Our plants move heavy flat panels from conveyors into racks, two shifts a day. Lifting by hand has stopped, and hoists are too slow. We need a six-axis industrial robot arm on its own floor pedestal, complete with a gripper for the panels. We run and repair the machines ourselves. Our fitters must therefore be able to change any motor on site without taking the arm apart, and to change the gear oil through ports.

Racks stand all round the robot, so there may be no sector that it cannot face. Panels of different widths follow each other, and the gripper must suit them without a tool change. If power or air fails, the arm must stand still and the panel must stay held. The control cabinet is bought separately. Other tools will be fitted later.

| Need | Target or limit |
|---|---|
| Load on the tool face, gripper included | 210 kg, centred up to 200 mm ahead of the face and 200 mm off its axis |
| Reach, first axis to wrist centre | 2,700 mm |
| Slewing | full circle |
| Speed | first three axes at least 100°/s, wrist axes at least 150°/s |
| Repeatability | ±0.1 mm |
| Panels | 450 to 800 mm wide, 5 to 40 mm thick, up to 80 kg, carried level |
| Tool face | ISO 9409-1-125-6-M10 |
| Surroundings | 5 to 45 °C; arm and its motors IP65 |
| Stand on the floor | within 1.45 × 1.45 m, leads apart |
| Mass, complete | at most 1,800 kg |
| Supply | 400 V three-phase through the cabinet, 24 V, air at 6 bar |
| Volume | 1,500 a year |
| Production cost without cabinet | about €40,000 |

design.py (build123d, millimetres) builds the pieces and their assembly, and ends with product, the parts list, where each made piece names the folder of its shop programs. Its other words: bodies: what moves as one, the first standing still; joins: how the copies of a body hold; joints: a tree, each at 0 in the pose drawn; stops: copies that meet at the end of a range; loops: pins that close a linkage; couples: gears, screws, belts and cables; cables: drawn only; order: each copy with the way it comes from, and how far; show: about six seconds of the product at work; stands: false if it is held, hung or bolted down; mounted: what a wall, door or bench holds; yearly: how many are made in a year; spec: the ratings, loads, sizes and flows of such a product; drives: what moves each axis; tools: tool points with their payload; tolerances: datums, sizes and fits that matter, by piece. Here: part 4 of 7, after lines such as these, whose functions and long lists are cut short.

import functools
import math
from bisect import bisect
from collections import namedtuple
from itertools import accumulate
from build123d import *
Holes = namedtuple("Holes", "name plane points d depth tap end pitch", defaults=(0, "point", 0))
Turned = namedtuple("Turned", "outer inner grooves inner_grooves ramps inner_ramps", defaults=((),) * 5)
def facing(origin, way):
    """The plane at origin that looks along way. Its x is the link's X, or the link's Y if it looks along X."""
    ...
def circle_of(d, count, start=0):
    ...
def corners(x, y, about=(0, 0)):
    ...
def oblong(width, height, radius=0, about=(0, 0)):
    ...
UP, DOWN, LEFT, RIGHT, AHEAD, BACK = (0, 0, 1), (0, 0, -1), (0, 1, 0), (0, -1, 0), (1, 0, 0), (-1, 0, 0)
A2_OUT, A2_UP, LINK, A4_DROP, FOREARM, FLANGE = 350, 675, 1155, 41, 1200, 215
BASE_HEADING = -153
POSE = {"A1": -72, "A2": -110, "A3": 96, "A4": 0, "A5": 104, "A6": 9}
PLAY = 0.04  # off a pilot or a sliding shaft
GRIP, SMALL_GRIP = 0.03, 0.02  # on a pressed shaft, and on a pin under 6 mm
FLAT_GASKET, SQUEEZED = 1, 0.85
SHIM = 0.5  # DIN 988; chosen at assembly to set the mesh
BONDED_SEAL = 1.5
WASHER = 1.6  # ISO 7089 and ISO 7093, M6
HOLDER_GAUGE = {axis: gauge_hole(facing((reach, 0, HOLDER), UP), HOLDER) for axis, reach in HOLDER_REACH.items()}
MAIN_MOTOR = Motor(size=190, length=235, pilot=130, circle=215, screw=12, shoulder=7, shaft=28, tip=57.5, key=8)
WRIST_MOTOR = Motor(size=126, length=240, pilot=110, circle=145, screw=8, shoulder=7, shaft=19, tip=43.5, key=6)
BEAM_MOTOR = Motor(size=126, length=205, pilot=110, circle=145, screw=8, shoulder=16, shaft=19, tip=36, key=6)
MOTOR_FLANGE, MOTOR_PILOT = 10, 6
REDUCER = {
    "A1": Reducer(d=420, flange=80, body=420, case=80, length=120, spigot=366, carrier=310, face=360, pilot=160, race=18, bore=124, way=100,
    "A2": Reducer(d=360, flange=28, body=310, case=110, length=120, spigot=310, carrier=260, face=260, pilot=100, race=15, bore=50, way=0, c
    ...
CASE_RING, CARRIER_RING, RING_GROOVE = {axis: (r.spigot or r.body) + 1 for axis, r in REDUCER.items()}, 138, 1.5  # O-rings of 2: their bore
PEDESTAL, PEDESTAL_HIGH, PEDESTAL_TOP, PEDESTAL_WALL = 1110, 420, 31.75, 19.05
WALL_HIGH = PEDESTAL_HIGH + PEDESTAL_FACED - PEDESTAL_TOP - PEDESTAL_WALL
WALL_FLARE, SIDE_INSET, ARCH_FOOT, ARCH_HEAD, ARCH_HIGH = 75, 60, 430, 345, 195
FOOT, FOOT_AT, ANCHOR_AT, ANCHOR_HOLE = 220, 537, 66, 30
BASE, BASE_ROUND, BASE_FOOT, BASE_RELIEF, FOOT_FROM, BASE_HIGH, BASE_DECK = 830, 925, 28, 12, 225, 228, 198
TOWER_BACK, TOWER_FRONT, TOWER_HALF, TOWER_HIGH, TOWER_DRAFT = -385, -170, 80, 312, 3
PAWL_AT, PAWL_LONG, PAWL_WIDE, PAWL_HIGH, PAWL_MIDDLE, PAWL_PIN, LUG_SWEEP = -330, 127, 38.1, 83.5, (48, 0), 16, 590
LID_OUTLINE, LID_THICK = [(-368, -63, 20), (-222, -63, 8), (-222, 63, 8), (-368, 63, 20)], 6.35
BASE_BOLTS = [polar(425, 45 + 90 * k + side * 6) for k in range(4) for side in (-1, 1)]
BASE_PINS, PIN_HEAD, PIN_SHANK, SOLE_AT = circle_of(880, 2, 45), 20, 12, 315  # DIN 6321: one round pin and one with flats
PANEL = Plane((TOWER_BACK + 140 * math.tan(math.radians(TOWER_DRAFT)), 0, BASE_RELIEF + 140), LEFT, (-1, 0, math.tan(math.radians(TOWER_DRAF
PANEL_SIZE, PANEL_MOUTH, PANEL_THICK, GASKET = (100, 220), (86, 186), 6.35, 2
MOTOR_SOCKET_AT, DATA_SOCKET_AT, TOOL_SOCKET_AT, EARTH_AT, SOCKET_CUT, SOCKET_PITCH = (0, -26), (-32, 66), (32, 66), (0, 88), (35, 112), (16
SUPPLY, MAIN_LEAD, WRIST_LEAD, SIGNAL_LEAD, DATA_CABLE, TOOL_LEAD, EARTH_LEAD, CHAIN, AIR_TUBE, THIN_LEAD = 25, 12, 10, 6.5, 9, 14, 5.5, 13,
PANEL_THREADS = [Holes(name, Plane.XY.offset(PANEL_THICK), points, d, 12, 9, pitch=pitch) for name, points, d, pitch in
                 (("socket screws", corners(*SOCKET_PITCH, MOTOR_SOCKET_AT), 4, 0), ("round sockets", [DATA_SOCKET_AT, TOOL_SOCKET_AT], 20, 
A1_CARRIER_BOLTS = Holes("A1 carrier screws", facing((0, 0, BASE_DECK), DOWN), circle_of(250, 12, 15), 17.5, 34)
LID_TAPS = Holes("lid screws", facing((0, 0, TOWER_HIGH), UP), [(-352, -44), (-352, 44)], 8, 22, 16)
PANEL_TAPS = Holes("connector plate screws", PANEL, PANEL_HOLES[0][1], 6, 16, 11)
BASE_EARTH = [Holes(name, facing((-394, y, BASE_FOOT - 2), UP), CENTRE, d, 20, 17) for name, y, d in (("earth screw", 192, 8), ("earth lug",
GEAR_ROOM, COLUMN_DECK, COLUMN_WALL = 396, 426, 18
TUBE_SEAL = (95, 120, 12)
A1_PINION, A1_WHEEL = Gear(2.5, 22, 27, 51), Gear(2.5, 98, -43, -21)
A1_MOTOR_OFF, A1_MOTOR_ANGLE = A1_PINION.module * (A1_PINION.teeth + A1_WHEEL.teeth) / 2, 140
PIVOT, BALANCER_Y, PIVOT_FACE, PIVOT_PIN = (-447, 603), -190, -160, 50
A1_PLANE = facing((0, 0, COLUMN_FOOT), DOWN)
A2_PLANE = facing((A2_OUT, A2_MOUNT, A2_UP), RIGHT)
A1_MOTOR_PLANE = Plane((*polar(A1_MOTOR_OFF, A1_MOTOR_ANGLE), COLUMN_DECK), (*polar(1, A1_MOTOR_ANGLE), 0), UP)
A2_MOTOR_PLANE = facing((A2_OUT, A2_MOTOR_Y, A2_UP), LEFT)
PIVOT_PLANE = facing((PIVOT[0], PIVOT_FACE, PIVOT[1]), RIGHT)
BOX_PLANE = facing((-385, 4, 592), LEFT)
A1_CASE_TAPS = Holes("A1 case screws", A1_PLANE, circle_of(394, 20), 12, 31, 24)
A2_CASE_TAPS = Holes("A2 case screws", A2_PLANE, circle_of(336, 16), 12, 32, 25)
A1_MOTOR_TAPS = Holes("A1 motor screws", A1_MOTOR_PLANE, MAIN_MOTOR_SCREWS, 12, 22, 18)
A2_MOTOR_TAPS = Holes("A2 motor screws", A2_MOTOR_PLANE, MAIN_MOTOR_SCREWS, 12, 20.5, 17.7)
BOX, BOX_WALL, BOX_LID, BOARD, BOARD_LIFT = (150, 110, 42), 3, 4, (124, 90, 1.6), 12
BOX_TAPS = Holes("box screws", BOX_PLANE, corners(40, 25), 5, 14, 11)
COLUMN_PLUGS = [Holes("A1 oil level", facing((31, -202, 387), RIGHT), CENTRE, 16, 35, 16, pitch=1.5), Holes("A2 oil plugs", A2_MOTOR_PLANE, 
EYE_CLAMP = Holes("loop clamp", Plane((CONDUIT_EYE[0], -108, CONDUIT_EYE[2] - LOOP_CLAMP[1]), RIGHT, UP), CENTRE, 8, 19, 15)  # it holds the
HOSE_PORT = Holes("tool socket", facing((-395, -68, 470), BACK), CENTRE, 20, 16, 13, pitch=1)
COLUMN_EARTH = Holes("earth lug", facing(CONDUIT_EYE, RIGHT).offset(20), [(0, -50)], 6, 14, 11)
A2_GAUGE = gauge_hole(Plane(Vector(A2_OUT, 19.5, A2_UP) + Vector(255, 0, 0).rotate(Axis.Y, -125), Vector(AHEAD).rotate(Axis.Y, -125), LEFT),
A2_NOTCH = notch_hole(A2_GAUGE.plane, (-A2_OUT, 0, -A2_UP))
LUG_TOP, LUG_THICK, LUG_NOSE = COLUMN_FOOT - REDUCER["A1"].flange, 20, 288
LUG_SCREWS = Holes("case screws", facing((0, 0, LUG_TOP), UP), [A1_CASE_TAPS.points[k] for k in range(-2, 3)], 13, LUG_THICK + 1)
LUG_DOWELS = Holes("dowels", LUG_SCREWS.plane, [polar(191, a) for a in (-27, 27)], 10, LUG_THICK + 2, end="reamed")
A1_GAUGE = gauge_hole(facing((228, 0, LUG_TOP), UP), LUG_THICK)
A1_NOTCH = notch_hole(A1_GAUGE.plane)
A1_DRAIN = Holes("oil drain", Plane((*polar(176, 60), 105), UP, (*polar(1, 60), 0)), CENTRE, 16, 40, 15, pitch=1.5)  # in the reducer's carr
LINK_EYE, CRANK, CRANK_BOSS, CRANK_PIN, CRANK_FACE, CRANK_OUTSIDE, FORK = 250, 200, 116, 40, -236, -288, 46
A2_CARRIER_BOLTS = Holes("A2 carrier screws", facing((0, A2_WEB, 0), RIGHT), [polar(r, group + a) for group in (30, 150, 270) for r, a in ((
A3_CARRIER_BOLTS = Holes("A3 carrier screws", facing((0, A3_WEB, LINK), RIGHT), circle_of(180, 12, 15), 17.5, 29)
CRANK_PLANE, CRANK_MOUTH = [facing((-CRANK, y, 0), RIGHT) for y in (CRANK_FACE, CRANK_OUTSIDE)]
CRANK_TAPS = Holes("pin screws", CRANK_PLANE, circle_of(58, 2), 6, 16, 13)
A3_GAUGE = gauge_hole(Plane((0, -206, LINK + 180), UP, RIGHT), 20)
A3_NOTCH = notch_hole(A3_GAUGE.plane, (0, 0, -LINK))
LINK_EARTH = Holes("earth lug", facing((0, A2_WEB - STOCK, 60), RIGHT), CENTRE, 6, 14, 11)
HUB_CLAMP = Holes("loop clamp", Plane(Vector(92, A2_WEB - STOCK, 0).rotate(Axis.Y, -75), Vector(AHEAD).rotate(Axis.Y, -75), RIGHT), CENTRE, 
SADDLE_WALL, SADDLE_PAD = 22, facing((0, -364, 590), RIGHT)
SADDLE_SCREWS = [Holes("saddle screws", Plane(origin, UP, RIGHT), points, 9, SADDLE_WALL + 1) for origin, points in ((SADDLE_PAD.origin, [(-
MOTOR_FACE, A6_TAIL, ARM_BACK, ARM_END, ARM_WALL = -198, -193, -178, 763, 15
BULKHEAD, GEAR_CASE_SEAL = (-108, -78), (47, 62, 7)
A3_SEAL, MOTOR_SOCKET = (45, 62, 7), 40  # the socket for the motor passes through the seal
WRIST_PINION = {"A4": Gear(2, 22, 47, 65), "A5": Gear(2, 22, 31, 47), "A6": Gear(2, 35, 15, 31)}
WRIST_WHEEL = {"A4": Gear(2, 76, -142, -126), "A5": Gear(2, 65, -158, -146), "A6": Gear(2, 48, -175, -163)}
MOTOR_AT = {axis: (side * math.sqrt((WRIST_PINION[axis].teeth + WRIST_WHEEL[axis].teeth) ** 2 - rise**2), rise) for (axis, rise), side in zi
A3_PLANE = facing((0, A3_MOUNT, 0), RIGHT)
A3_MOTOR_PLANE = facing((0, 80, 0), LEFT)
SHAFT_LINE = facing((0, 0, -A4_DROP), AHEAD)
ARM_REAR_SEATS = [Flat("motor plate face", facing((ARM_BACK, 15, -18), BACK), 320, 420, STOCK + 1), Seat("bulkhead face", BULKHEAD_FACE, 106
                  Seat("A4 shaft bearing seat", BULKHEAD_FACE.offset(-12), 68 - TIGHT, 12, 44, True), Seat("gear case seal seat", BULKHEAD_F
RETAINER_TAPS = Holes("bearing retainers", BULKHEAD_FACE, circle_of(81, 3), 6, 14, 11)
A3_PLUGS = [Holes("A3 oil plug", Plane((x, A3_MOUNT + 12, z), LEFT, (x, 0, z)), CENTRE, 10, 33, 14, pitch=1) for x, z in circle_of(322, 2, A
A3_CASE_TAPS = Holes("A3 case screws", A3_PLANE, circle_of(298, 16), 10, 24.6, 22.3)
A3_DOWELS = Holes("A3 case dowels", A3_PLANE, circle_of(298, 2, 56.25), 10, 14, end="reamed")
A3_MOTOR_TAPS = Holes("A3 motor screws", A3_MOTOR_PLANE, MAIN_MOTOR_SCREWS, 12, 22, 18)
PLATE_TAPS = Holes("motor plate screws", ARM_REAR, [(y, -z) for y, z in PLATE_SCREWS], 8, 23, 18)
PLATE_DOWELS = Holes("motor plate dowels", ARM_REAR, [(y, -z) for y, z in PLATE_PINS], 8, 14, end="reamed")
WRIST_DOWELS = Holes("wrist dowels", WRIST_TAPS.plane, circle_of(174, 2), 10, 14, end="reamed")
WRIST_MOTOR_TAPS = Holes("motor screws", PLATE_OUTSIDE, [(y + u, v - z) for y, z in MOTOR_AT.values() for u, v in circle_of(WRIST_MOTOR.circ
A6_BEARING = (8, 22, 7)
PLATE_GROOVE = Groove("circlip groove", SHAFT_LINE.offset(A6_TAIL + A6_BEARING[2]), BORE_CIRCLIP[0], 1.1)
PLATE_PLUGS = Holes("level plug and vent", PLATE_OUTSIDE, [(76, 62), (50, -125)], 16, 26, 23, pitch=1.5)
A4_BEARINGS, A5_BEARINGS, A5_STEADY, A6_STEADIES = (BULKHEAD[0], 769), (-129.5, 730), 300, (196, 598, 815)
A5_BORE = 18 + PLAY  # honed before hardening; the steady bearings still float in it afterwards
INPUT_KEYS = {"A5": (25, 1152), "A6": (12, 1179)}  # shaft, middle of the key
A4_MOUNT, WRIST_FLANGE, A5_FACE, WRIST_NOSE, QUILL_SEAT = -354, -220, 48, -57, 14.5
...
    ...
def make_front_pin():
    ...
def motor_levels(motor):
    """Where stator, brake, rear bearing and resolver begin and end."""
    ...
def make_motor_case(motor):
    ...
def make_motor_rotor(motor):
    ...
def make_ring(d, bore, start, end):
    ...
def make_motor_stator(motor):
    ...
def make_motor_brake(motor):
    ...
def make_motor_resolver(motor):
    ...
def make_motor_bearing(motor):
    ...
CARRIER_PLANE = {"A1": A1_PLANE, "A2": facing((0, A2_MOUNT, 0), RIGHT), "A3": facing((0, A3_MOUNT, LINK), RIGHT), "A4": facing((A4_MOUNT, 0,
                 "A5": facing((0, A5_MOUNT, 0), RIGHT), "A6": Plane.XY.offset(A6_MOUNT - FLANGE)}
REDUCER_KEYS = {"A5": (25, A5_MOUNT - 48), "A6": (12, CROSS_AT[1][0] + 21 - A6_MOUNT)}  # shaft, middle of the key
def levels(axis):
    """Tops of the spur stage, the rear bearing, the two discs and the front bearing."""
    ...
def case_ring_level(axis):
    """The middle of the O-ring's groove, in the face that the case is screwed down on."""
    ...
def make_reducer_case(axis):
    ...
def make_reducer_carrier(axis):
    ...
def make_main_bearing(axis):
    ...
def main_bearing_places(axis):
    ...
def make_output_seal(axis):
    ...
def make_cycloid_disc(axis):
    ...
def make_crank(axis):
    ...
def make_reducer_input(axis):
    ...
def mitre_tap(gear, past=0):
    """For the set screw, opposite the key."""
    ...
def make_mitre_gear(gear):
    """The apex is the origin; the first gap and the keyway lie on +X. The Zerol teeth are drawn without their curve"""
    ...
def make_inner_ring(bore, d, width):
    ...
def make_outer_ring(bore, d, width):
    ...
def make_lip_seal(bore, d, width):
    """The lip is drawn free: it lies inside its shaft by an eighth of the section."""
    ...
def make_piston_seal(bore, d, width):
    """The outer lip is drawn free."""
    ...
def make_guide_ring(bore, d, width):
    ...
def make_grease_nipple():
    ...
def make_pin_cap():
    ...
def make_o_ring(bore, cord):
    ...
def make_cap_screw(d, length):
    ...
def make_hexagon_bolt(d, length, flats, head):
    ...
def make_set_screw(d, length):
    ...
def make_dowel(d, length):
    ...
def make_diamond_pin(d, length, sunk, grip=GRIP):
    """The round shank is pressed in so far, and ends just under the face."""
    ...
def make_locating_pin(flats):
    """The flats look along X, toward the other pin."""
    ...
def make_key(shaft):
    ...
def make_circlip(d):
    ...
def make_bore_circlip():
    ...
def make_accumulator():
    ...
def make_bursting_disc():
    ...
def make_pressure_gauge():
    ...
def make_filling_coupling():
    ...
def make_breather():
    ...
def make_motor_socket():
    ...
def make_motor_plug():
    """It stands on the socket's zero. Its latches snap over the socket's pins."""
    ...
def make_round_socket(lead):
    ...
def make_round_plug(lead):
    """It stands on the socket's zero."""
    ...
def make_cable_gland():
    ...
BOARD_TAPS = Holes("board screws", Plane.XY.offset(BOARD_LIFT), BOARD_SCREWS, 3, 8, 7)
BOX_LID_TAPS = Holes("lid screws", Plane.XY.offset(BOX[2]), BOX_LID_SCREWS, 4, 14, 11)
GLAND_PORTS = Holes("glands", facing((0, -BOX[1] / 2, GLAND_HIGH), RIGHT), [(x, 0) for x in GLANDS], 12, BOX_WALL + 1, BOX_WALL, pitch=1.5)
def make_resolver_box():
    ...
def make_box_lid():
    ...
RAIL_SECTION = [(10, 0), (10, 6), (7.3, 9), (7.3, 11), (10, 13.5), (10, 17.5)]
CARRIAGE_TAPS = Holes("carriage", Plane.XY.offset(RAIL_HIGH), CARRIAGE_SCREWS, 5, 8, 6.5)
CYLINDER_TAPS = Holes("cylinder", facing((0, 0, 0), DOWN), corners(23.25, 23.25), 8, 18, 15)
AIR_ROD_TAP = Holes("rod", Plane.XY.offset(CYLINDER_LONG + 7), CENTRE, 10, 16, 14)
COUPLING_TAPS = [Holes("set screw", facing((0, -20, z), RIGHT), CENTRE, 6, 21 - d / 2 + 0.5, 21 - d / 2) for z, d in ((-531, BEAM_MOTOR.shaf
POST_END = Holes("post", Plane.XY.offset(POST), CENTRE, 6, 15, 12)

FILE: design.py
def make_rail():
    with BuildPart() as rail:
        slab(Plane.YZ.offset(-RAIL / 2), RAIL_SECTION + [(-y, z) for y, z in reversed(RAIL_SECTION)], RAIL)
        disc(6, 0, 9, CUT, points=[(x, 0) for x in RAIL_SCREWS])
        disc(9.5, 9, 18, CUT, points=[(x, 0) for x in RAIL_SCREWS])
    return rail.part


def make_carriage():
    way = [(y + 0.03, z + 0.03 * (z > 17)) for y, z in RAIL_SECTION]
    with BuildPart() as carriage:
        block(across(65), across(44), (4.6, RAIL_HIGH))
        block(across(92), across(42), (4.6, RAIL_HIGH - 1))
        slab(Plane.YZ.offset(-50), way + [(-y, z) for y, z in reversed(way)], 100, CUT)
        machine(CARRIAGE_TAPS)
    return carriage.part


def make_ball_screw():
    with BuildPart() as screw:
        turn(Turned([(12, -517, -BLOCK_FROM), (16, -BLOCK_FROM, THRUST_FROM), (12, THRUST_FROM, SCREW_END)]))
        block(across(12), (-7, -5), (-517, -502), CUT)  # flat for the set screw
    return screw.part


def make_lock_nut():
    with BuildPart() as nut:
        turn(Turned([(17, 0, 1), (21, 1, 8)], [(12, 0, 8)]))
        for x, y in circle_of(21, 4):
            slab(Plane.XY, oblong(3, 3, 0, (x, y)), 8, CUT)
    return nut.part

def make_ball_nut():
    with BuildPart() as nut:
        disc(48, 0, 10)
        block(across(40), across(50), (0, 10), Mode.INTERSECT)
        disc(28 - PLAY, -40, 0)
        disc(16 + PLAY, -40, 10, CUT)
        disc(5.5, 0, 10, CUT, points=NUT_TAPS.points)
    return nut.part


def make_shaft_coupling():
    with BuildPart() as coupling:
        turn(Turned([(40, -539, -500)], [(BEAM_MOTOR.shaft, -539, -519), (12, -519, -500)], [(32, -523, -516)]))
        keyway(BEAM_MOTOR.shaft, BEAM_MOTOR.key, -539, -519)
        machine(*COUPLING_TAPS)
    return coupling.part


def make_air_cylinder():
    with BuildPart() as cylinder:
        slab(Plane.XY, oblong(CYLINDER, CYLINDER, 6), CYLINDER_LONG)
        disc(5, 0, CYLINDER_LONG, CUT, points=corners(CYLINDER / 2 - 1.5, 8) + corners(8, CYLINDER / 2 - 1.5))  # sensor grooves
        disc(8, 4, PILOT_LONG, plane=facing((0, CYLINDER / 2 + PILOT_OUT, AIR_PORTS[1]), DOWN), bore=THIN_LEAD)
        disc(12, 0, AIR_FITTING, plane=facing((0, CYLINDER / 2, AIR_PORTS[1]), LEFT), bore=AIR_TUBE)
        disc(THIN_LEAD - 1.5, 0, PILOT_LONG, CUT, facing((0, CYLINDER / 2 + PILOT_OUT, AIR_PORTS[1]), DOWN))
        disc(50, 14, 28 + JAW_STROKE, CUT)
        disc(16 + PLAY, 14, CYLINDER_LONG, CUT)
        machine(CYLINDER_TAPS, CAP_PORT)
    return cylinder.part


def make_check_valve():
    """The pilot port looks along X."""
    with BuildPart() as valve:
        disc(CAP_PORT.d, -4.5, 0)
        disc(13, 0, 16)
        hexagon(10, 16, CHECK_VALVE)
        disc(AIR_TUBE, 16, CHECK_VALVE, CUT)
        disc(8, 4, PILOT_LONG, plane=facing((0, 0, PILOT_OUT), AHEAD), bore=THIN_LEAD)
    return valve.part


def make_air_piston():
    with BuildPart() as piston:
        disc(50 - PLAY, 14, 28)
        disc(16, 28, CYLINDER_LONG + 7)
        machine(AIR_ROD_TAP)
    return piston.part


def make_post():
    with BuildPart() as post:
        disc(6, -10, 0)
        disc(POST_D, 0, POST)
        machine(POST_END)
    return post.part


def make_part_sensor():
    with BuildPart() as sensor:
        disc(SENSOR, -12, 45)
        hexagon(24, 0, 4)
    return sensor.part


def make_valve_block():
    under = facing((0, VALVE_PORT_END, 0), LEFT)
    with BuildPart() as valves:
        slab(Plane.XY, oblong(100, VALVE_BODY[1], 3, VALVES_AT), 8)
        slab(Plane.XY, oblong(*VALVE_BODY[:2], 3, VALVES_AT), VALVE_BODY[2])
        for x, y, lead in VALVE_PORTS.values():
            disc(lead + 6, 0, VALVES_AT[1] - VALVE_PORT_END, plane=under, bore=lead, points=[(x, y + BEAM_WIDE / 2)])
        disc(5.5, 0, 8, CUT, points=VALVE_TAPS.points)
    return valves.part


def make_wiring_duct():
    y = DUCT_TAPS.points[0][1]
    with BuildPart() as duct:
        block((80, 520), (y - 12.5, y + 12.5), (0, 25))
        block((80, 520), (y - 10.5, y + 10.5), (2, 25), CUT)
        with BuildSketch(Plane.XY.offset(9)):
            with Locations((300, y)), GridLocations(12, 1, 36, 1):
                Rectangle(5, 30)
        extrude(amount=13, mode=CUT)
        disc(4.5, 0, 2, CUT, points=DUCT_TAPS.points)
    return duct.part


# ================================================================ where everything stands
FLIP = Rot(180, 0, 0)


def turned_by(angle):
    return Rot(0, 0, angle)


def up_by(z):
    return Pos(0, 0, z)


def on(link, holes, lift=0):
    """The places of the holes, or of several sets of them, on a link that stands there."""
    return [link * place for one in ([holes] if isinstance(holes, Holes) else holes) for place in places(one, lift)]


def round_a_pilot(link, holes, lift):
    """Where a pilot centres the joint, all its pins are diamonds that give way toward the axis and take only torque"""
    return [place * turned_by(math.degrees(math.atan2(y, x))) for place, (x, y) in zip(on(link, holes, lift), holes.points)]


def first_pin(holes, lift):
    """Where two pins locate a joint alone, the first is round."""
    return places(holes, lift)[0]


def second_pin(holes, lift):
    """The second is a diamond that gives way toward the first"""
    (x, y), (u, v) = holes.points
    return places(holes, lift)[1] * turned_by(math.degrees(math.atan2(y - v, x - u)))


def meshing(toward, wheel_teeth, teeth, wheel_angle=0):
    """How far a gear is turned to mesh with a wheel that sees it in that direction."""
    return toward + 180 - (180 - (toward - wheel_angle) * wheel_teeth) / teeth


BASE_AT = up_by(PEDESTAL_HIGH) * turned_by(BASE_HEADING)
COLUMN_AT = BASE_AT * turned_by(-POSE["A1"])
LINK_AT = COLUMN_AT * Pos(A2_OUT, 0, A2_UP) * Rot(0, POSE["A2"] + 90, 0)
ARM_AT = LINK_AT * up_by(LINK) * Rot(0, POSE["A3"] - 90, 0)
WRIST_AT = ARM_AT * Pos(FOREARM, 0, -A4_DROP) * Rot(POSE["A4"], 0, 0)
SWING_AT = WRIST_AT * Rot(0, POSE["A5"], 0)
FLANGE_AT = SWING_AT * ABOUT_X.offset(FLANGE).location * turned_by(POSE["A6"])
GRIPPER_AT = FLANGE_AT * FLIP
SHAFTS_AT = ARM_AT * SHAFT_LINE.location
ADAPTER_AT = SHAFTS_AT * up_by(FOREARM)
PANEL_AT = BASE_AT * PANEL.location * up_by(SQUEEZED * GASKET)
MOTOR_SOCKET_PLACE = PANEL_AT * Pos(*MOTOR_SOCKET_AT, PANEL_THICK)
ROUND_SOCKETS_AT = on(PANEL_AT, PANEL_THREADS[1])
BOX_AT = COLUMN_AT * BOX_PLANE.location
PIVOT_AT = COLUMN_AT * PIVOT_PLANE.location
PAWL_PLACE = BASE_AT * Pos(PAWL_AT, 0, BASE_HIGH)
TOOL_SOCKETS_AT = ROUND_SOCKETS_AT[1:] + on(COLUMN_AT, HOSE_PORT)
JAW_SIDES = [GRIPPER_AT, GRIPPER_AT * turned_by(180)]
AIR_CYLINDERS_AT = [GRIPPER_AT * Pos(side * CYLINDER_AT, 0, SLIDE_UNDER) * FLIP for side in (1, -1)]
BALL_SCREW_AT = GRIPPER_AT * facing((0, 0, SCREW_Z), AHEAD).location
THRUST_BEARINGS_AT = [BALL_SCREW_AT * up_by(THRUST_FROM), BALL_SCREW_AT * up_by(THRUST_TO) * FLIP]
CYLINDER_FOOT, ROD_END = (COLUMN_AT * Pos(PIVOT[0], BALANCER_Y, PIVOT[1])).position, (LINK_AT * Pos(-CRANK, BALANCER_Y, 0)).position
BALANCER_AT = Plane(CYLINDER_FOOT, COLUMN_AT.y_axis.direction.cross(ROD_END - CYLINDER_FOOT), ROD_END - CYLINDER_FOOT).location
EXTENDED = (ROD_END - CYLINDER_FOOT).length
ROD_AT = BALANCER_AT * up_by(EXTENDED)
CRANK_AT = LINK_AT * facing((-CRANK, BALANCER_Y, 0), RIGHT).location

# The A6 train, tooth in gap from gear to gear.
CROSS_ANGLES = [180 / SMALL_MITRE.teeth + POSE["A5"]]
IDLER_ANGLE = meshing(0, TRANSFER.teeth, IDLER.teeth, CROSS_ANGLES[0])
CROSS_ANGLES.append(meshing(0, IDLER.teeth, TRANSFER.teeth, IDLER_ANGLE))
CARTRIDGES_AT = [SWING_AT * facing((x, 0, 0), RIGHT).location for x, _ in CROSS_AT]
CROSS_SHAFTS_AT = [place * turned_by(angle) for place, angle in zip(CARTRIDGES_AT, CROSS_ANGLES)]
IDLER_PLACE = SWING_AT * facing((IDLER_AT, 0, 0), RIGHT).location
A6_INPUT_TURN = turned_by(meshing(0, SMALL_MITRE.teeth, SMALL_MITRE.teeth, CROSS_ANGLES[1]))
LARGE_MITRES_AT = [ADAPTER_AT * FLIP, WRIST_AT * ABOUT_Y.location * turned_by(180 / LARGE_MITRE.teeth)]
SMALL_MITRES_AT = [ADAPTER_AT * FLIP, *CROSS_SHAFTS_AT, SWING_AT * ABOUT_X.offset(CROSS_AT[1][0]).location * A6_INPUT_TURN]
GEAR_SCREWS_AT = [place * places(tap, 5 - tap.tap)[0] for tap, where in ((mitre_tap(LARGE_MITRE), LARGE_MITRES_AT), (mitre_tap(SMALL_MITRE), SMALL_MITRES_AT)) for place in where]
ROUND_COVER_AT, OVAL_COVER_AT = [SWING_AT * face.location * up_by(SQUEEZED * FLAT_GASKET) for face in (SWING_LEFT, SWING_RIGHT)]

CASE_AT = {"A1": COLUMN_AT * A1_PLANE.location, "A2": COLUMN_AT * A2_PLANE.location, "A3": ARM_AT * A3_PLANE.location, "A4": ADAPTER_AT * up_by(A4_MOUNT),
           "A5": SWING_AT * CARRIER_PLANE["A5"].location, "A6": SWING_AT * SWING_FRONT.location}
CARRIER_AT = {axis: link * CARRIER_PLANE[axis].location for axis, link in zip(REDUCER, (BASE_AT, LINK_AT, LINK_AT, WRIST_AT, WRIST_AT, FLANGE_AT))}
INPUT_AT = {**CASE_AT, "A1": CASE_AT["A1"] * turned_by(180 / A1_WHEEL.teeth - A1_MOTOR_ANGLE), "A5": CARRIER_AT["A5"] * turned_by(-180 / LARGE_MITRE.teeth), "A6": CASE_AT["A6"] * A6_INPUT_TURN}
KEYS_AT = {axis: [SHAFTS_AT * key_plane(*INPUT_KEYS[axis]).location, INPUT_AT[axis] * key_plane(*REDUCER_KEYS[axis]).location] for axis in INPUT_KEYS}
MAIN_ROTORS_AT = [link * plane.location * FLIP for link, plane in ((COLUMN_AT, A1_MOTOR_PLANE), (COLUMN_AT, A2_MOTOR_PLANE), (ARM_AT, A3_MOTOR_PLANE))]
MAIN_MOTORS_AT = [place * turned_by(angle) for place, angle in zip(MAIN_ROTORS_AT, (-90, 90, 90))]
WRIST_MOTORS_AT = [SHAFTS_AT * Pos(y, z, MOTOR_FACE) * turned_by(-90 * (z < 0)) for y, z in MOTOR_AT.values()]
WRIST_ROTORS_AT = [SHAFTS_AT * Pos(y, z, MOTOR_FACE) * turned_by(meshing(math.degrees(math.atan2(z, y)), WRIST_WHEEL[axis].teeth, WRIST_PINION[axis].teeth)) for axis, (y, z) in MOTOR_AT.items()]
BEAM_MOTOR_AT = BALL_SCREW_AT * up_by(-BEAM / 2 - MOUNT)
MOUNT_AT = GRIPPER_AT * END_TAPS[1].plane.location
OIL_PLUGS_AT = on(COLUMN_AT, COLUMN_PLUGS) + on(ARM_AT, PLATE_PLUGS)[:1] + on(ADAPTER_AT, ADAPTER_PLUGS) + on(BALANCER_AT, GALLERY_PLUGS[0]) + on(CARRIER_AT["A1"], A1_DRAIN)
WRIST_PLUGS_AT = on(ROUND_COVER_AT, COVER_PLUG) + on(SWING_AT, A6_PLUGS) + on(WRIST_AT, NECK_PLUGS)
HOLDERS_AT = [CASE_AT[axis] * seat.location for axis, seat in HOLDER_SEAT.items()]
GAUGES_AT = on(COLUMN_AT, [A1_GAUGE, A2_GAUGE]) + on(LINK_AT, A3_GAUGE) + on(HOLDERS_AT[0], HOLDER_GAUGE["A4"]) + on(SWING_AT, A5_GAUGE) + on(HOLDERS_AT[1], HOLDER_GAUGE["A6"])
NOTCHES_AT = on(BASE_AT, A1_NOTCH) + on(LINK_AT, A2_NOTCH) + on(ARM_AT, A3_NOTCH) + on(WRIST_AT, [A4_NOTCH, A5_NOTCH])
EARTH_POINTS_AT = [place * turned_by(angle) for place, angle in zip(on(COLUMN_AT, COLUMN_EARTH) + on(LINK_AT, LINK_EARTH) + on(BASE_AT, BASE_EARTH[1]) + on(PANEL_AT, PANEL_THREADS[2]), (0, -90, -90, 0))]
EARTH_LUGS_AT = [place * up_by(WASHER) for place in EARTH_POINTS_AT]
HOSE, HOSE_STAND_OFF, CONDUIT, HARNESS_CLAMP, HOSE_GUIDE, END_CLAMP, LEAD_CLAMP = 32, 80, 45, (46, 110), (38, 45), (32, 45), (17, 20)
LOOP_CLAMPS_AT = on(COLUMN_AT, EYE_CLAMP) + on(LINK_AT, HUB_CLAMP)
SADDLES_AT = [place * FLIP for place in on(LINK_AT, SADDLE_SCREWS, -SADDLE_WALL)]
CHECK_VALVES_AT = [place * CAP_PORT.plane.location for place in AIR_CYLINDERS_AT]
PADS_AT = [side * place for side in JAW_SIDES for place in (JAW_BACK.offset(JAW_THICK).location, Pos(CYLINDER_AT, 0, HANGER_END))]


def each(links, *inside):
    return [link * place for link in links for place in inside]


def along_shafts(*distances):
    return [SHAFTS_AT * up_by(z) for z in distances]


def copies(piece, where):
    return [place * piece for place in where]


if __name__ == "__main__":
    assembly = Compound(children=[
        # --- pedestal
        *copies(make_pedestal_foot(), [turned_by(90 * k) * Pos(FOOT_AT, FOOT_AT, 0) for k in range(4)]),  # Pedestal foot
        *copies(make_pedestal_front(), [turned_by(a) * Pos(0, -SIDE_HALF, PEDESTAL_WALL) * Rot(90, 0, 0) for a in (0, 180)]),  # Pedestal front
        *copies(make_pedestal_side(), [turned_by(a) * Pos(0, SIDE_INSET - SIDE_HALF, PEDESTAL_WALL) * Rot(90, 0, 0) for a in (90, 270)]),  # Pedestal side
        *copies(make_pedestal_gusset(), [turned_by(a) * Pos(PEDESTAL / 2, y, PEDESTAL_WALL) * Rot(90, 0, 0) for a in (90, 270) for y in (SIDE_INSET - SIDE_HALF, PEDESTAL / 2 - SIDE_INSET)]),  # Pedestal gusset
        up_by(PEDESTAL_WALL + WALL_HIGH) * make_pedestal_top(),  # Pedestal top-1
        # --- base
        BASE_AT * make_base(),  # Base-1
        BASE_AT * Pos(BASE_PINS[0]) * make_locating_pin(False),  # Locating pin-1
        BASE_AT * Pos(BASE_PINS[1]) * turned_by(45) * make_locating_pin(True),  # Diamond pin-1
        *copies(make_hexagon_bolt(24, 60, 36, 15), [BASE_AT * Pos(x, y, BASE_FOOT + 2) for x, y in BASE_BOLTS]),  # Base bolt
        *copies(make_ring(44, 25, 0, 4), [BASE_AT * Pos(x, y, BASE_FOOT - 2) for x, y in BASE_BOLTS]),  # Base washer
        PAWL_PLACE * make_stop_pawl(),  # Stop pawl-1
        PAWL_PLACE * up_by(-30) * make_dowel(PAWL_PIN + GRIP, 120),  # Pawl pin-1
        BASE_AT * up_by(TOWER_HIGH) * make_tower_lid(),  # Tower lid-1
        *copies(make_cap_screw(8, 20), on(BASE_AT, LID_TAPS, LID_THICK)),  # Lid screw
        BASE_AT * PANEL.location * make_plate_gasket(),  # Plate gasket-1
        PANEL_AT * make_connector_plate(),  # Connector plate-1
        *copies(make_cap_screw(6, 16), on(BASE_AT, PANEL_TAPS, SQUEEZED * GASKET + PANEL_THICK)),  # Connector plate screw
        MOTOR_SOCKET_PLACE * make_motor_socket(),  # Motor socket-1
        *copies(make_cap_screw(4, 10), on(PANEL_AT, PANEL_THREADS[0], 4)),  # Socket screw
        MOTOR_SOCKET_PLACE * make_motor_plug(),  # Motor plug-1
        ROUND_SOCKETS_AT[0] * make_round_socket(SIGNAL_LEAD),  # Data socket-1
        *copies(make_round_socket(TOOL_LEAD), TOOL_SOCKETS_AT),  # Tool socket
        ROUND_SOCKETS_AT[0] * make_round_plug(DATA_CABLE),  # Data plug-1
        *copies(make_round_plug(TOOL_LEAD), TOOL_SOCKETS_AT),  # Tool plug
        *copies(make_ring(18, 8.2, 0, WASHER), on(BASE_AT, BASE_EARTH[0])),  # Earth washer
        *copies(make_cap_screw(8, 16), on(BASE_AT, BASE_EARTH[0], WASHER)),  # Earth screw
        # --- A1 and column
        CASE_AT["A1"] * make_reducer_case("A1"),  # A1 reducer case-1
        CARRIER_AT["A1"] * make_reducer_carrier("A1"),  # A1 reducer carrier-1
        INPUT_AT["A1"] * make_reducer_input("A1"),  # A1 reducer input-1
        *copies(make_main_bearing("A1"), each([CASE_AT["A1"]], *main_bearing_places("A1"))),  # A1 main bearing
        CASE_AT["A1"] * up_by(REDUCER["A1"].case) * FLIP * make_output_seal("A1"),  # A1 output seal-1
        *copies(make_cycloid_disc("A1"), [CARRIER_AT["A1"] * up_by(z + 0.5) for z in levels("A1")[1:3]]),  # A1 cycloid disc
        *copies(make_crank("A1"), [CARRIER_AT["A1"] * Pos(p) for p in circle_of(REDUCER["A1"].cranks, 3)]),  # A1 eccentric shaft
        CASE_AT["A1"] * up_by(case_ring_level("A1")) * make_o_ring(CASE_RING["A1"], 2),  # A1 case O-ring-1
        BASE_AT * make_cable_tube(),  # Cable tube-1
        COLUMN_AT * make_column(),  # Column-1
        COLUMN_AT * up_by(GEAR_ROOM + 12.5) * FLIP * make_lip_seal(*TUBE_SEAL),  # Cable tube seal-1
        *copies(make_cap_screw(12, 100), on(COLUMN_AT, A1_CASE_TAPS, REDUCER["A1"].flange)[3:-2]),  # A1 case screw
        COLUMN_AT * make_stop_lug(),  # Stop lug-1
        *copies(make_cap_screw(12, 120), each(on(COLUMN_AT, LUG_SCREWS, -LUG_THICK), FLIP)),  # Stop lug screw
        COLUMN_AT * first_pin(LUG_DOWELS, -LUG_THICK) * make_dowel(10 + GRIP, 40),  # Stop lug dowel-1
        COLUMN_AT * second_pin(LUG_DOWELS, -LUG_THICK) * make_diamond_pin(10, 40, LUG_THICK),  # Stop lug diamond pin-1
        *copies(make_cap_screw(16, 55), on(BASE_AT, A1_CARRIER_BOLTS)),  # A1 carrier screw
        # --- motors of A1, A2 and A3
        *copies(make_motor_case(MAIN_MOTOR), MAIN_MOTORS_AT),  # Main motor case
        *copies(make_motor_stator(MAIN_MOTOR), MAIN_MOTORS_AT),  # Main motor stator
        *copies(make_motor_rotor(MAIN_MOTOR), MAIN_ROTORS_AT),  # Main motor rotor
        *copies(make_motor_brake(MAIN_MOTOR), MAIN_MOTORS_AT),  # Main motor brake
        *copies(make_motor_resolver(MAIN_MOTOR), MAIN_MOTORS_AT),  # Main motor resolver
        *copies(make_motor_bearing(MAIN_MOTOR), each(MAIN_MOTORS_AT, up_by(-4), up_by(motor_levels(MAIN_MOTOR)["bearing"][1]))),  # Main motor bearing
        *copies(make_o_ring(127, 2), each(MAIN_MOTORS_AT, up_by(3))),  # Main motor O-ring
        *copies(make_cap_screw(12, 25), on(COLUMN_AT, [A1_MOTOR_TAPS, A2_MOTOR_TAPS], MOTOR_FLANGE) + on(ARM_AT, A3_MOTOR_TAPS, MOTOR_FLANGE)),  # Main motor screw
        MAIN_ROTORS_AT[0] * up_by(MAIN_MOTOR.shoulder) * make_a1_pinion(),  # A1 pinion-1
        MAIN_ROTORS_AT[0] * up_by(MAIN_MOTOR.tip + 0.5) * make_ring(38, 11, 0, 4),  # A1 pinion washer-1
        MAIN_ROTORS_AT[0] * up_by(MAIN_MOTOR.tip + 4.5) * make_cap_screw(10, 25),  # A1 pinion screw-1
        # --- resolver box
        BOX_AT * make_resolver_box(),  # Resolver box-1
        *copies(make_ring(10, 5.7, 0, 1), on(COLUMN_AT, BOX_TAPS, BOX_WALL)),  # Box washer
        *copies(make_cap_screw(5, 12), on(COLUMN_AT, BOX_TAPS, BOX_WALL + 1)),  # Box screw
        BOX_AT * up_by(BOARD_LIFT) * make_resolver_board(),  # Resolver board-1
        *copies(make_cap_screw(3, 6), on(BOX_AT, BOARD_TAPS, BOARD[2])),  # Board screw
        *copies(make_cable_gland(), on(BOX_AT, GLAND_PORTS)),  # Cable gland
        BOX_AT * up_by(BOX[2]) * make_box_lid(),  # Box lid-1
        *copies(make_cap_screw(4, 12), on(BOX_AT, BOX_LID_TAPS, BOX_LID)),  # Box lid screw
        # --- A2 and link arm
        CASE_AT["A2"] * make_reducer_case("A2"),  # A2 reducer case-1
        CARRIER_AT["A2"] * make_reducer_carrier("A2"),  # A2 reducer carrier-1
        INPUT_AT["A2"] * make_reducer_input("A2"),  # A2 reducer input-1
        *copies(make_main_bearing("A2"), each([CASE_AT["A2"]], *main_bearing_places("A2"))),  # A2 main bearing
        CASE_AT["A2"] * up_by(REDUCER["A2"].case) * FLIP * make_output_seal("A2"),  # A2 output seal-1
        *copies(make_cycloid_disc("A2"), [CARRIER_AT["A2"] * up_by(z + 0.5) for z in levels("A2")[1:3]]),  # A2 cycloid disc
        *copies(make_crank("A2"), [CARRIER_AT["A2"] * Pos(p) for p in circle_of(REDUCER["A2"].cranks, 3)]),  # A2 eccentric shaft
        CASE_AT["A2"] * up_by(case_ring_level("A2")) * make_o_ring(CASE_RING["A2"], 2),  # A2 case O-ring-1
        *copies(make_cap_screw(12, 50), on(COLUMN_AT, A2_CASE_TAPS, REDUCER["A2"].flange)),  # A2 case screw
        LINK_AT * make_link_arm(),  # Link arm-1
        *copies(make_cap_screw(16, 50), on(LINK_AT, A2_CARRIER_BOLTS)),  # A2 carrier screw
        # --- counterbalance
        PIVOT_AT * make_rear_pin(),  # Rear pin-1
        PIVOT_AT * up_by(PIVOT_BEARING) * make_inner_ring(50, 90, 28),  # Pivot bearing inner ring-1
        PIVOT_AT * up_by(PIVOT_BEARING) * make_outer_ring(50, 90, 28),  # Pivot bearing outer ring-1
        PIVOT_AT * up_by(PIVOT_BEARING + 28) * make_ring(62, 17, 0, 6),  # Rear pin washer-1
        PIVOT_AT * up_by(PIVOT_BEARING + 34) * make_cap_screw(16, 30),  # Rear pin screw-1
        BALANCER_AT * make_rear_eye(),  # Rear eye-1
        BALANCER_AT * make_barrel_end(),  # Barrel end-1
        BALANCER_AT * make_barrel(),  # Barrel-1
        BALANCER_AT * make_cylinder_head(),  # Cylinder head-1
        BALANCER_AT * EYE_SIDE.location * make_eye_cap(),  # Eye cap-1
        *copies(make_cap_screw(6, 16), on(BALANCER_AT, EYE_TAPS, 6)),  # Eye cap screw
        BALANCER_AT * make_gland(),  # Gland-1
        *copies(make_cap_screw(8, 30), on(BALANCER_AT, GLAND_HOLES)),  # Gland screw
        BALANCER_AT * up_by(ROD_SEAL[2]) * FLIP * make_lip_seal(ROD, ROD_SEAL[0], 7.3),  # Rod seal-1
        BALANCER_AT * up_by(ROD_WIPER[1]) * make_lip_seal(ROD, ROD_WIPER[0], 4),  # Rod wiper-1
        BALANCER_AT * up_by(GLAND_RING[1] + 2) * make_o_ring(58, 3),  # Cylinder O-ring-1
        *copies(make_ring(26, 18.7, 0, BONDED_SEAL), on(BALANCER_AT, BOTTLE_PORTS)),  # Accumulator washer
        *copies(make_accumulator(), on(BALANCER_AT, BOTTLE_PORTS, BONDED_SEAL)),  # Accumulator

        *copies(make_ring(18, 12.7, 0, BONDED_SEAL), on(BALANCER_AT, [GAUGE_PORT, BURST_PORT])),  # Gauge washer
        *copies(make_pressure_gauge(), on(BALANCER_AT, GAUGE_PORT, BONDED_SEAL)),  # Pressure gauge
        *copies(make_bursting_disc(), on(BALANCER_AT, BURST_PORT, BONDED_SEAL)),  # Bursting disc
        *copies(make_filling_coupling(), on(BALANCER_AT, GALLERY_PLUGS[1])),  # Filling coupling
        *copies(make_breather(), on(BALANCER_AT, BREATHER_PORT)),  # Breather
        ROD_AT * make_piston(),  # Piston-1
        ROD_AT * up_by(SEAL_GROOVE[1]) * make_piston_seal(SEAL_GROOVE[0], BORE, 7.3),  # Piston seal-1
        ROD_AT * up_by(GUIDE_GROOVE[1]) * make_guide_ring(GUIDE_GROOVE[0], BORE, 9.5),  # Piston guide ring-1
        ROD_AT * up_by(-490) * make_o_ring(21, 2.5),  # Rod O-ring-1
        ROD_AT * make_piston_rod(),  # Piston rod-1
        ROD_AT * make_rod_eye(),  # Rod eye-1
        CRANK_AT * up_by(-ROD_EYE_WIDE / 2) * make_inner_ring(CRANK_PIN, 68, ROD_EYE_WIDE),  # Rod eye bearing inner ring-1
        CRANK_AT * up_by(-ROD_EYE_WIDE / 2) * make_outer_ring(CRANK_PIN, 68, ROD_EYE_WIDE),  # Rod eye bearing outer ring-1
        *copies(make_ring(50, CRANK_PIN + 0.1, ROD_EYE_WIDE / 2, FORK / 2), [CRANK_AT, CRANK_AT * FLIP]),  # Rod eye washer
        LINK_AT * CRANK_PLANE.location * make_front_pin(),  # Front pin-1
        *copies(make_cap_screw(6, 16), on(LINK_AT, CRANK_TAPS, 6)),  # Front pin screw
        *copies(make_grease_nipple(), on(BALANCER_AT, EYE_GREASE) + on(LINK_AT * CRANK_PLANE.location, PIN_GREASE[0])),  # Grease nipple
        LINK_AT * CRANK_MOUTH.location * make_pin_cap(),  # Pin cap-1
        # --- A3 and forearm
        CASE_AT["A3"] * make_reducer_case("A3"),  # A3 reducer case-1
        CARRIER_AT["A3"] * make_reducer_carrier("A3"),  # A3 reducer carrier-1
        INPUT_AT["A3"] * make_reducer_input("A3"),  # A3 reducer input-1
        *copies(make_main_bearing("A3"), each([CASE_AT["A3"]], *main_bearing_places("A3"))),  # A3 main bearing
        CASE_AT["A3"] * up_by(REDUCER["A3"].case) * FLIP * make_output_seal("A3"),  # A3 output seal-1
        *copies(make_cycloid_disc("A3"), [CARRIER_AT["A3"] * up_by(z + 0.5) for z in levels("A3")[1:3]]),  # A3 cycloid disc
        *copies(make_crank("A3"), [CARRIER_AT["A3"] * Pos(p) for p in circle_of(REDUCER["A3"].cranks, 3)]),  # A3 eccentric shaft
        CASE_AT["A3"] * up_by(case_ring_level("A3")) * make_o_ring(CASE_RING["A3"], 2),  # A3 case O-ring-1
        *copies(make_cap_screw(16, 50), on(LINK_AT, A3_CARRIER_BOLTS)),  # A3 carrier screw
        *copies(make_cap_screw(10, 65), on(ARM_AT, A3_CASE_TAPS, REDUCER["A3"].flange)),  # A3 case screw
        ARM_AT * make_forearm(),  # Forearm-1
        CASE_AT["A3"] * up_by(-14) * make_lip_seal(*A3_SEAL),  # A3 input seal-1
        *copies(make_diamond_pin(10, 24, 13), round_a_pilot(ARM_AT, A3_DOWELS, -13) + round_a_pilot(ARM_AT, WRIST_DOWELS, -13)),  # Forearm dowel
        *copies(make_set_screw(10, 8), on(ARM_AT, A3_PLUGS, -2)),  # A3 oil plug
        # --- wrist motors and shafts
        ARM_AT * ARM_REAR_SEATS[-1].plane.location * make_lip_seal(*GEAR_CASE_SEAL),  # Gear case seal-1
        ARM_AT * make_motor_plate(),  # Motor plate-1
        *copies(make_cap_screw(8, 35), on(ARM_AT, PLATE_TAPS, ARM_BACK - MOTOR_FACE)),  # Motor plate screw
        ARM_AT * first_pin(PLATE_DOWELS, -12) * make_dowel(8 + GRIP, 24),  # Motor plate dowel-1
        ARM_AT * second_pin(PLATE_DOWELS, -12) * make_diamond_pin(8, 24, 12),  # Motor plate diamond pin-1
        *copies(make_motor_case(WRIST_MOTOR), WRIST_MOTORS_AT),  # Wrist motor case
        *copies(make_motor_stator(WRIST_MOTOR), WRIST_MOTORS_AT),  # Wrist motor stator
        *copies(make_motor_rotor(WRIST_MOTOR), WRIST_ROTORS_AT),  # Wrist motor rotor
        *copies(make_motor_brake(WRIST_MOTOR), WRIST_MOTORS_AT),  # Wrist motor brake
        *copies(make_motor_resolver(WRIST_MOTOR), WRIST_MOTORS_AT),  # Wrist motor resolver
        *copies(make_motor_bearing(WRIST_MOTOR), each(WRIST_MOTORS_AT, up_by(-4), up_by(motor_levels(WRIST_MOTOR)["bearing"][1]))),  # Wrist motor bearing
        *copies(make_o_ring(107, 2), each(WRIST_MOTORS_AT, up_by(3))),  # Wrist motor O-ring
        *copies(make_cap_screw(8, 20), on(ARM_AT, WRIST_MOTOR_TAPS, MOTOR_FLANGE)),  # Wrist motor screw
        WRIST_ROTORS_AT[0] * up_by(WRIST_MOTOR.shoulder) * make_wrist_pinion("A4"),  # A4 pinion-1
        SHAFTS_AT * make_wrist_wheel("A4"),  # A4 wheel-1
        SHAFTS_AT * make_long_shaft("A4"),  # A4 long shaft-1
        WRIST_ROTORS_AT[1] * up_by(WRIST_MOTOR.shoulder) * make_wrist_pinion("A5"),  # A5 pinion-1
        SHAFTS_AT * make_wrist_wheel("A5"),  # A5 wheel-1
        SHAFTS_AT * make_long_shaft("A5"),  # A5 long shaft-1
        WRIST_ROTORS_AT[2] * up_by(WRIST_MOTOR.shoulder) * make_wrist_pinion("A6"),  # A6 pinion-1
        SHAFTS_AT * make_wrist_wheel("A6"),  # A6 wheel-1
        SHAFTS_AT * make_long_shaft("A6"),  # A6 long shaft-1
        *copies(make_ring(25, 6.6, 0, 3), each(WRIST_ROTORS_AT, up_by(WRIST_MOTOR.tip + 0.5))),  # Pinion washer
        *copies(make_cap_screw(6, 16), each(WRIST_ROTORS_AT, up_by(WRIST_MOTOR.tip + 3.5))),  # Pinion screw
        *copies(make_circlip(45), along_shafts(-132.75, -96)),  # Circlip 45
        *copies(make_circlip(25), along_shafts(-159.2, 958.8, 728.8)),  # Circlip 25
        *copies(make_inner_ring(45, 68, 12), along_shafts(*A4_BEARINGS)),  # A4 shaft bearing inner ring
        *copies(make_outer_ring(45, 68, 12), along_shafts(*A4_BEARINGS)),  # A4 shaft bearing outer ring
        *copies(make_ring(18, 6.4, 0, WASHER), on(ARM_AT, RETAINER_TAPS)),  # Retaining washer
        *copies(make_cap_screw(6, 10), on(ARM_AT, RETAINER_TAPS, WASHER)),  # Retaining screw
        *copies(make_inner_ring(25, 37, 7), along_shafts(*A5_BEARINGS)),  # A5 shaft bearing inner ring
        *copies(make_outer_ring(25, 37, 7), along_shafts(*A5_BEARINGS)),  # A5 shaft bearing outer ring
        *copies(make_inner_ring(25, 32, 4), along_shafts(A5_STEADY)),  # A5 steady bearing inner ring
        *copies(make_outer_ring(25, 32, 4), along_shafts(A5_STEADY)),  # A5 steady bearing outer ring
        *copies(make_lip_seal(25, 37, 4), [SHAFTS_AT * up_by(-130.2) * FLIP, SHAFTS_AT * up_by(737.7)]),  # A5 shaft seal
        SHAFTS_AT * up_by(A6_TAIL) * make_inner_ring(*A6_BEARING),  # A6 shaft bearing inner ring-1
        SHAFTS_AT * up_by(A6_TAIL) * make_outer_ring(*A6_BEARING),  # A6 shaft bearing outer ring-1
        ARM_AT * PLATE_GROOVE.plane.location * make_bore_circlip(),  # Bore circlip-1
        *copies(make_inner_ring(12, 18, 4), along_shafts(*A6_STEADIES)),  # A6 steady bearing inner ring
        *copies(make_outer_ring(12, 18, 4), along_shafts(*A6_STEADIES)),  # A6 steady bearing outer ring
        *copies(make_lip_seal(12, A5_BORE, 3), [SHAFTS_AT * up_by(-158) * FLIP, SHAFTS_AT * up_by(762.5)]),  # A6 shaft seal
        SHAFTS_AT * make_coupling_sleeve("A5"),  # A5 coupling sleeve-1
        SHAFTS_AT * make_input_shaft("A5"),  # A5 input shaft-1
        SHAFTS_AT * make_coupling_sleeve("A6"),  # A6 coupling sleeve-1
        SHAFTS_AT * make_input_shaft("A6"),  # A6 input shaft-1
        # --- A4 and wrist body
        ADAPTER_AT * make_wrist_adapter(),  # Wrist adapter-1
        ADAPTER_AT * up_by(ADAPTER.inner[1][1]) * make_lip_seal(45, 62, 7),  # A4 input seal-1
        *copies(make_ring(18, 10.7, 0, BONDED_SEAL), on(ADAPTER_AT, ADAPTER_BOLTS)),  # Sealing washer
        *copies(make_cap_screw(10, 40), on(ADAPTER_AT, ADAPTER_BOLTS, BONDED_SEAL)),  # Wrist adapter screw
        CASE_AT["A4"] * make_reducer_case("A4"),  # A4 reducer case-1
        CARRIER_AT["A4"] * make_reducer_carrier("A4"),  # A4 reducer carrier-1
        INPUT_AT["A4"] * make_reducer_input("A4"),  # A4 reducer input-1
        *copies(make_main_bearing("A4"), each([CASE_AT["A4"]], *main_bearing_places("A4"))),  # A4 main bearing
        CASE_AT["A4"] * up_by(REDUCER["A4"].case) * FLIP * make_output_seal("A4"),  # A4 output seal-1
        *copies(make_cycloid_disc("A4"), [CARRIER_AT["A4"] * up_by(z + 0.5) for z in levels("A4")[1:3]]),  # A4 cycloid disc
        *copies(make_crank("A4"), [CARRIER_AT["A4"] * Pos(p) for p in circle_of(REDUCER["A4"].cranks, 3)]),  # A4 eccentric shaft
        CASE_AT["A4"] * up_by(case_ring_level("A4")) * make_o_ring(CASE_RING["A4"], 2),  # A4 case O-ring-1
        *copies(make_cap_screw(8, 100), on(ADAPTER_AT, A4_CASE_TAPS, REDUCER["A4"].flange)),  # A4 case screw
        WRIST_AT * make_wrist_body(),  # Wrist body-1
        *copies(make_cap_screw(10, 40), on(WRIST_AT, A4_CARRIER_BOLTS)),  # A4 carrier screw
        *copies(make_diamond_pin(10, 20, 10), round_a_pilot(WRIST_AT, A4_DOWELS, -10)),  # A4 carrier dowel
        ADAPTER_AT * make_quill(),  # Quill-1
        *copies(make_cap_screw(5, 14), on(ADAPTER_AT, QUILL_HOLES[1])),  # Quill screw
        *copies(make_inner_ring(25, 47, 12), [ADAPTER_AT * up_by(z) for z in QUILL_BEARINGS]),  # Quill bearing inner ring
        *copies(make_outer_ring(25, 47, 12), [ADAPTER_AT * up_by(z) for z in QUILL_BEARINGS]),  # Quill bearing outer ring
        ADAPTER_AT * up_by(-LARGE_MITRE.toe) * make_inner_ring(12, 28, 8),  # Nose bearing inner ring-1
        ADAPTER_AT * up_by(-LARGE_MITRE.toe) * make_outer_ring(12, 28, 8),  # Nose bearing outer ring-1
        *copies(make_mitre_gear(LARGE_MITRE), LARGE_MITRES_AT),  # Large mitre gear
        *copies(make_mitre_gear(SMALL_MITRE), SMALL_MITRES_AT),  # Small mitre gear
        *copies(make_ring(35, 25.1, 0, SHIM), each(LARGE_MITRES_AT, up_by(LARGE_MITRE.back - SHIM))),  # Large shim
        *copies(make_ring(18, 12.1, 0, SHIM), each(SMALL_MITRES_AT, up_by(SMALL_MITRE.back - SHIM))),  # Small shim
        *copies(make_set_screw(4, 5), GEAR_SCREWS_AT),  # Gear set screw
        *copies(make_key(25), KEYS_AT["A5"]),  # A5 key
        *copies(make_key(12), [KEYS_AT["A6"][0], *each(CROSS_SHAFTS_AT, *[key_plane(*key).location for key in CROSS_KEYS]), KEYS_AT["A6"][1]]),  # Key
        # --- A5 and swing frame
        SWING_AT * make_swing_frame(),  # Swing frame-1
        CASE_AT["A5"] * make_reducer_case("A5"),  # A5 reducer case-1
        CARRIER_AT["A5"] * make_reducer_carrier("A5"),  # A5 reducer carrier-1
        INPUT_AT["A5"] * make_reducer_input("A5"),  # A5 reducer input-1
        *copies(make_main_bearing("A5"), each([CASE_AT["A5"]], *main_bearing_places("A5"))),  # A5 main bearing
        CASE_AT["A5"] * up_by(REDUCER["A5"].case) * FLIP * make_output_seal("A5"),  # A5 output seal-1
        *copies(make_cycloid_disc("A5"), [CARRIER_AT["A5"] * up_by(z + 0.5) for z in levels("A5")[1:3]]),  # A5 cycloid disc
        *copies(make_crank("A5"), [CARRIER_AT["A5"] * Pos(p) for p in circle_of(REDUCER["A5"].cranks, 3)]),  # A5 eccentric shaft
        CASE_AT["A5"] * up_by(case_ring_level("A5")) * make_o_ring(CASE_RING["A5"], 2),  # A5 case O-ring-1
        *copies(make_diamond_pin(10, 20, 10), round_a_pilot(WRIST_AT, A5_DOWELS, -10)),  # A5 carrier dowel
        *copies(make_o_ring(CARRIER_RING, 2), [CARRIER_AT[axis] * up_by(REDUCER[axis].length - RING_GROOVE / 2) for axis in ("A4", "A5")]),  # Carrier O-ring
        *copies(make_cap_screw(8, 30), on(SWING_AT, A5_CASE_TAPS, REDUCER["A5"].flange - A5_HEADS_SUNK)),  # A5 case screw
        *copies(make_cap_screw(10, 80), on(WRIST_AT, A5_CARRIER_TAPS, REDUCER["A5"].length - levels("A5")[0] + 1)),  # A5 carrier screw
        SWING_AT * SWING_LEFT.location * make_round_gasket(),  # Round gasket-1
        ROUND_COVER_AT * make_round_cover(),  # Round cover-1
        *copies(make_cap_screw(5, 16), on(ROUND_COVER_AT, ROUND_COVER_HOLES[1])),  # Round cover screw
        CARTRIDGES_AT[0] * up_by(45) * make_inner_ring(40, 52, 7),  # Trunnion bearing inner ring-1
        CARTRIDGES_AT[0] * up_by(45) * make_outer_ring(40, 52, 7),  # Trunnion bearing outer ring-1
        WRIST_AT * WRIST_RIGHT.location * FLIP * make_lip_seal(40, 52, 5),  # Trunnion seal-1
        *copies(make_o_ring(37, 2), each(CARTRIDGES_AT, up_by(67.4))),  # Cartridge O-ring
        *copies(make_cartridge(), CARTRIDGES_AT),  # Cartridge
        *copies(make_cap_screw(4, 10), on(SWING_AT, CARTRIDGE_TAPS, 4)),  # Cartridge screw
        *copies(make_inner_ring(12, 28, 8), each(CARTRIDGES_AT, up_by(28), up_by(72))),  # Cross shaft bearing inner ring
        *copies(make_outer_ring(12, 28, 8), each(CARTRIDGES_AT, up_by(28), up_by(72))),  # Cross shaft bearing outer ring
        *copies(make_cross_shaft(), CROSS_SHAFTS_AT),  # Cross shaft
        *copies(make_transfer_gear(), CROSS_SHAFTS_AT),  # Transfer gear
        *copies(make_circlip(12), each(CROSS_SHAFTS_AT, up_by(97))),  # Circlip 12
        IDLER_PLACE * make_idler_pin(),  # Idler pin-1
        IDLER_PLACE * up_by(87) * make_inner_ring(10, 30, 9),  # Idler bearing inner ring-1
        IDLER_PLACE * up_by(87) * make_outer_ring(10, 30, 9),  # Idler bearing outer ring-1
        IDLER_PLACE * turned_by(IDLER_ANGLE) * make_idler_gear(),  # Idler gear-1
        IDLER_PLACE * up_by(96) * make_circlip(10),  # Circlip 10-1
        SWING_AT * SWING_RIGHT.location * make_oval_gasket(),  # Oval gasket-1
        OVAL_COVER_AT * make_oval_cover(),  # Oval cover-1
        *copies(make_cap_screw(5, 16), on(OVAL_COVER_AT, OVAL_HOLES[1])),  # Oval cover screw
        # --- A6 and flange
        CASE_AT["A6"] * make_reducer_case("A6"),  # A6 reducer case-1
        CARRIER_AT["A6"] * make_reducer_carrier("A6"),  # A6 reducer carrier-1
        INPUT_AT["A6"] * make_reducer_input("A6"),  # A6 reducer input-1
        *copies(make_main_bearing("A6"), each([CASE_AT["A6"]], *main_bearing_places("A6"))),  # A6 main bearing
        CASE_AT["A6"] * up_by(REDUCER["A6"].case) * FLIP * make_output_seal("A6"),  # A6 output seal-1
        *copies(make_cycloid_disc("A6"), [CARRIER_AT["A6"] * up_by(z + 0.5) for z in levels("A6")[1:3]]),  # A6 cycloid disc
        *copies(make_crank("A6"), [CARRIER_AT["A6"] * Pos(p) for p in circle_of(REDUCER["A6"].cranks, 3)]),  # A6 eccentric shaft
        CASE_AT["A6"] * up_by(case_ring_level("A6")) * make_o_ring(CASE_RING["A6"], 2),  # A6 case O-ring-1
        *copies(make_cap_screw(6, 55), on(SWING_AT, A6_CASE_TAPS, REDUCER["A6"].flange)),  # A6 case screw
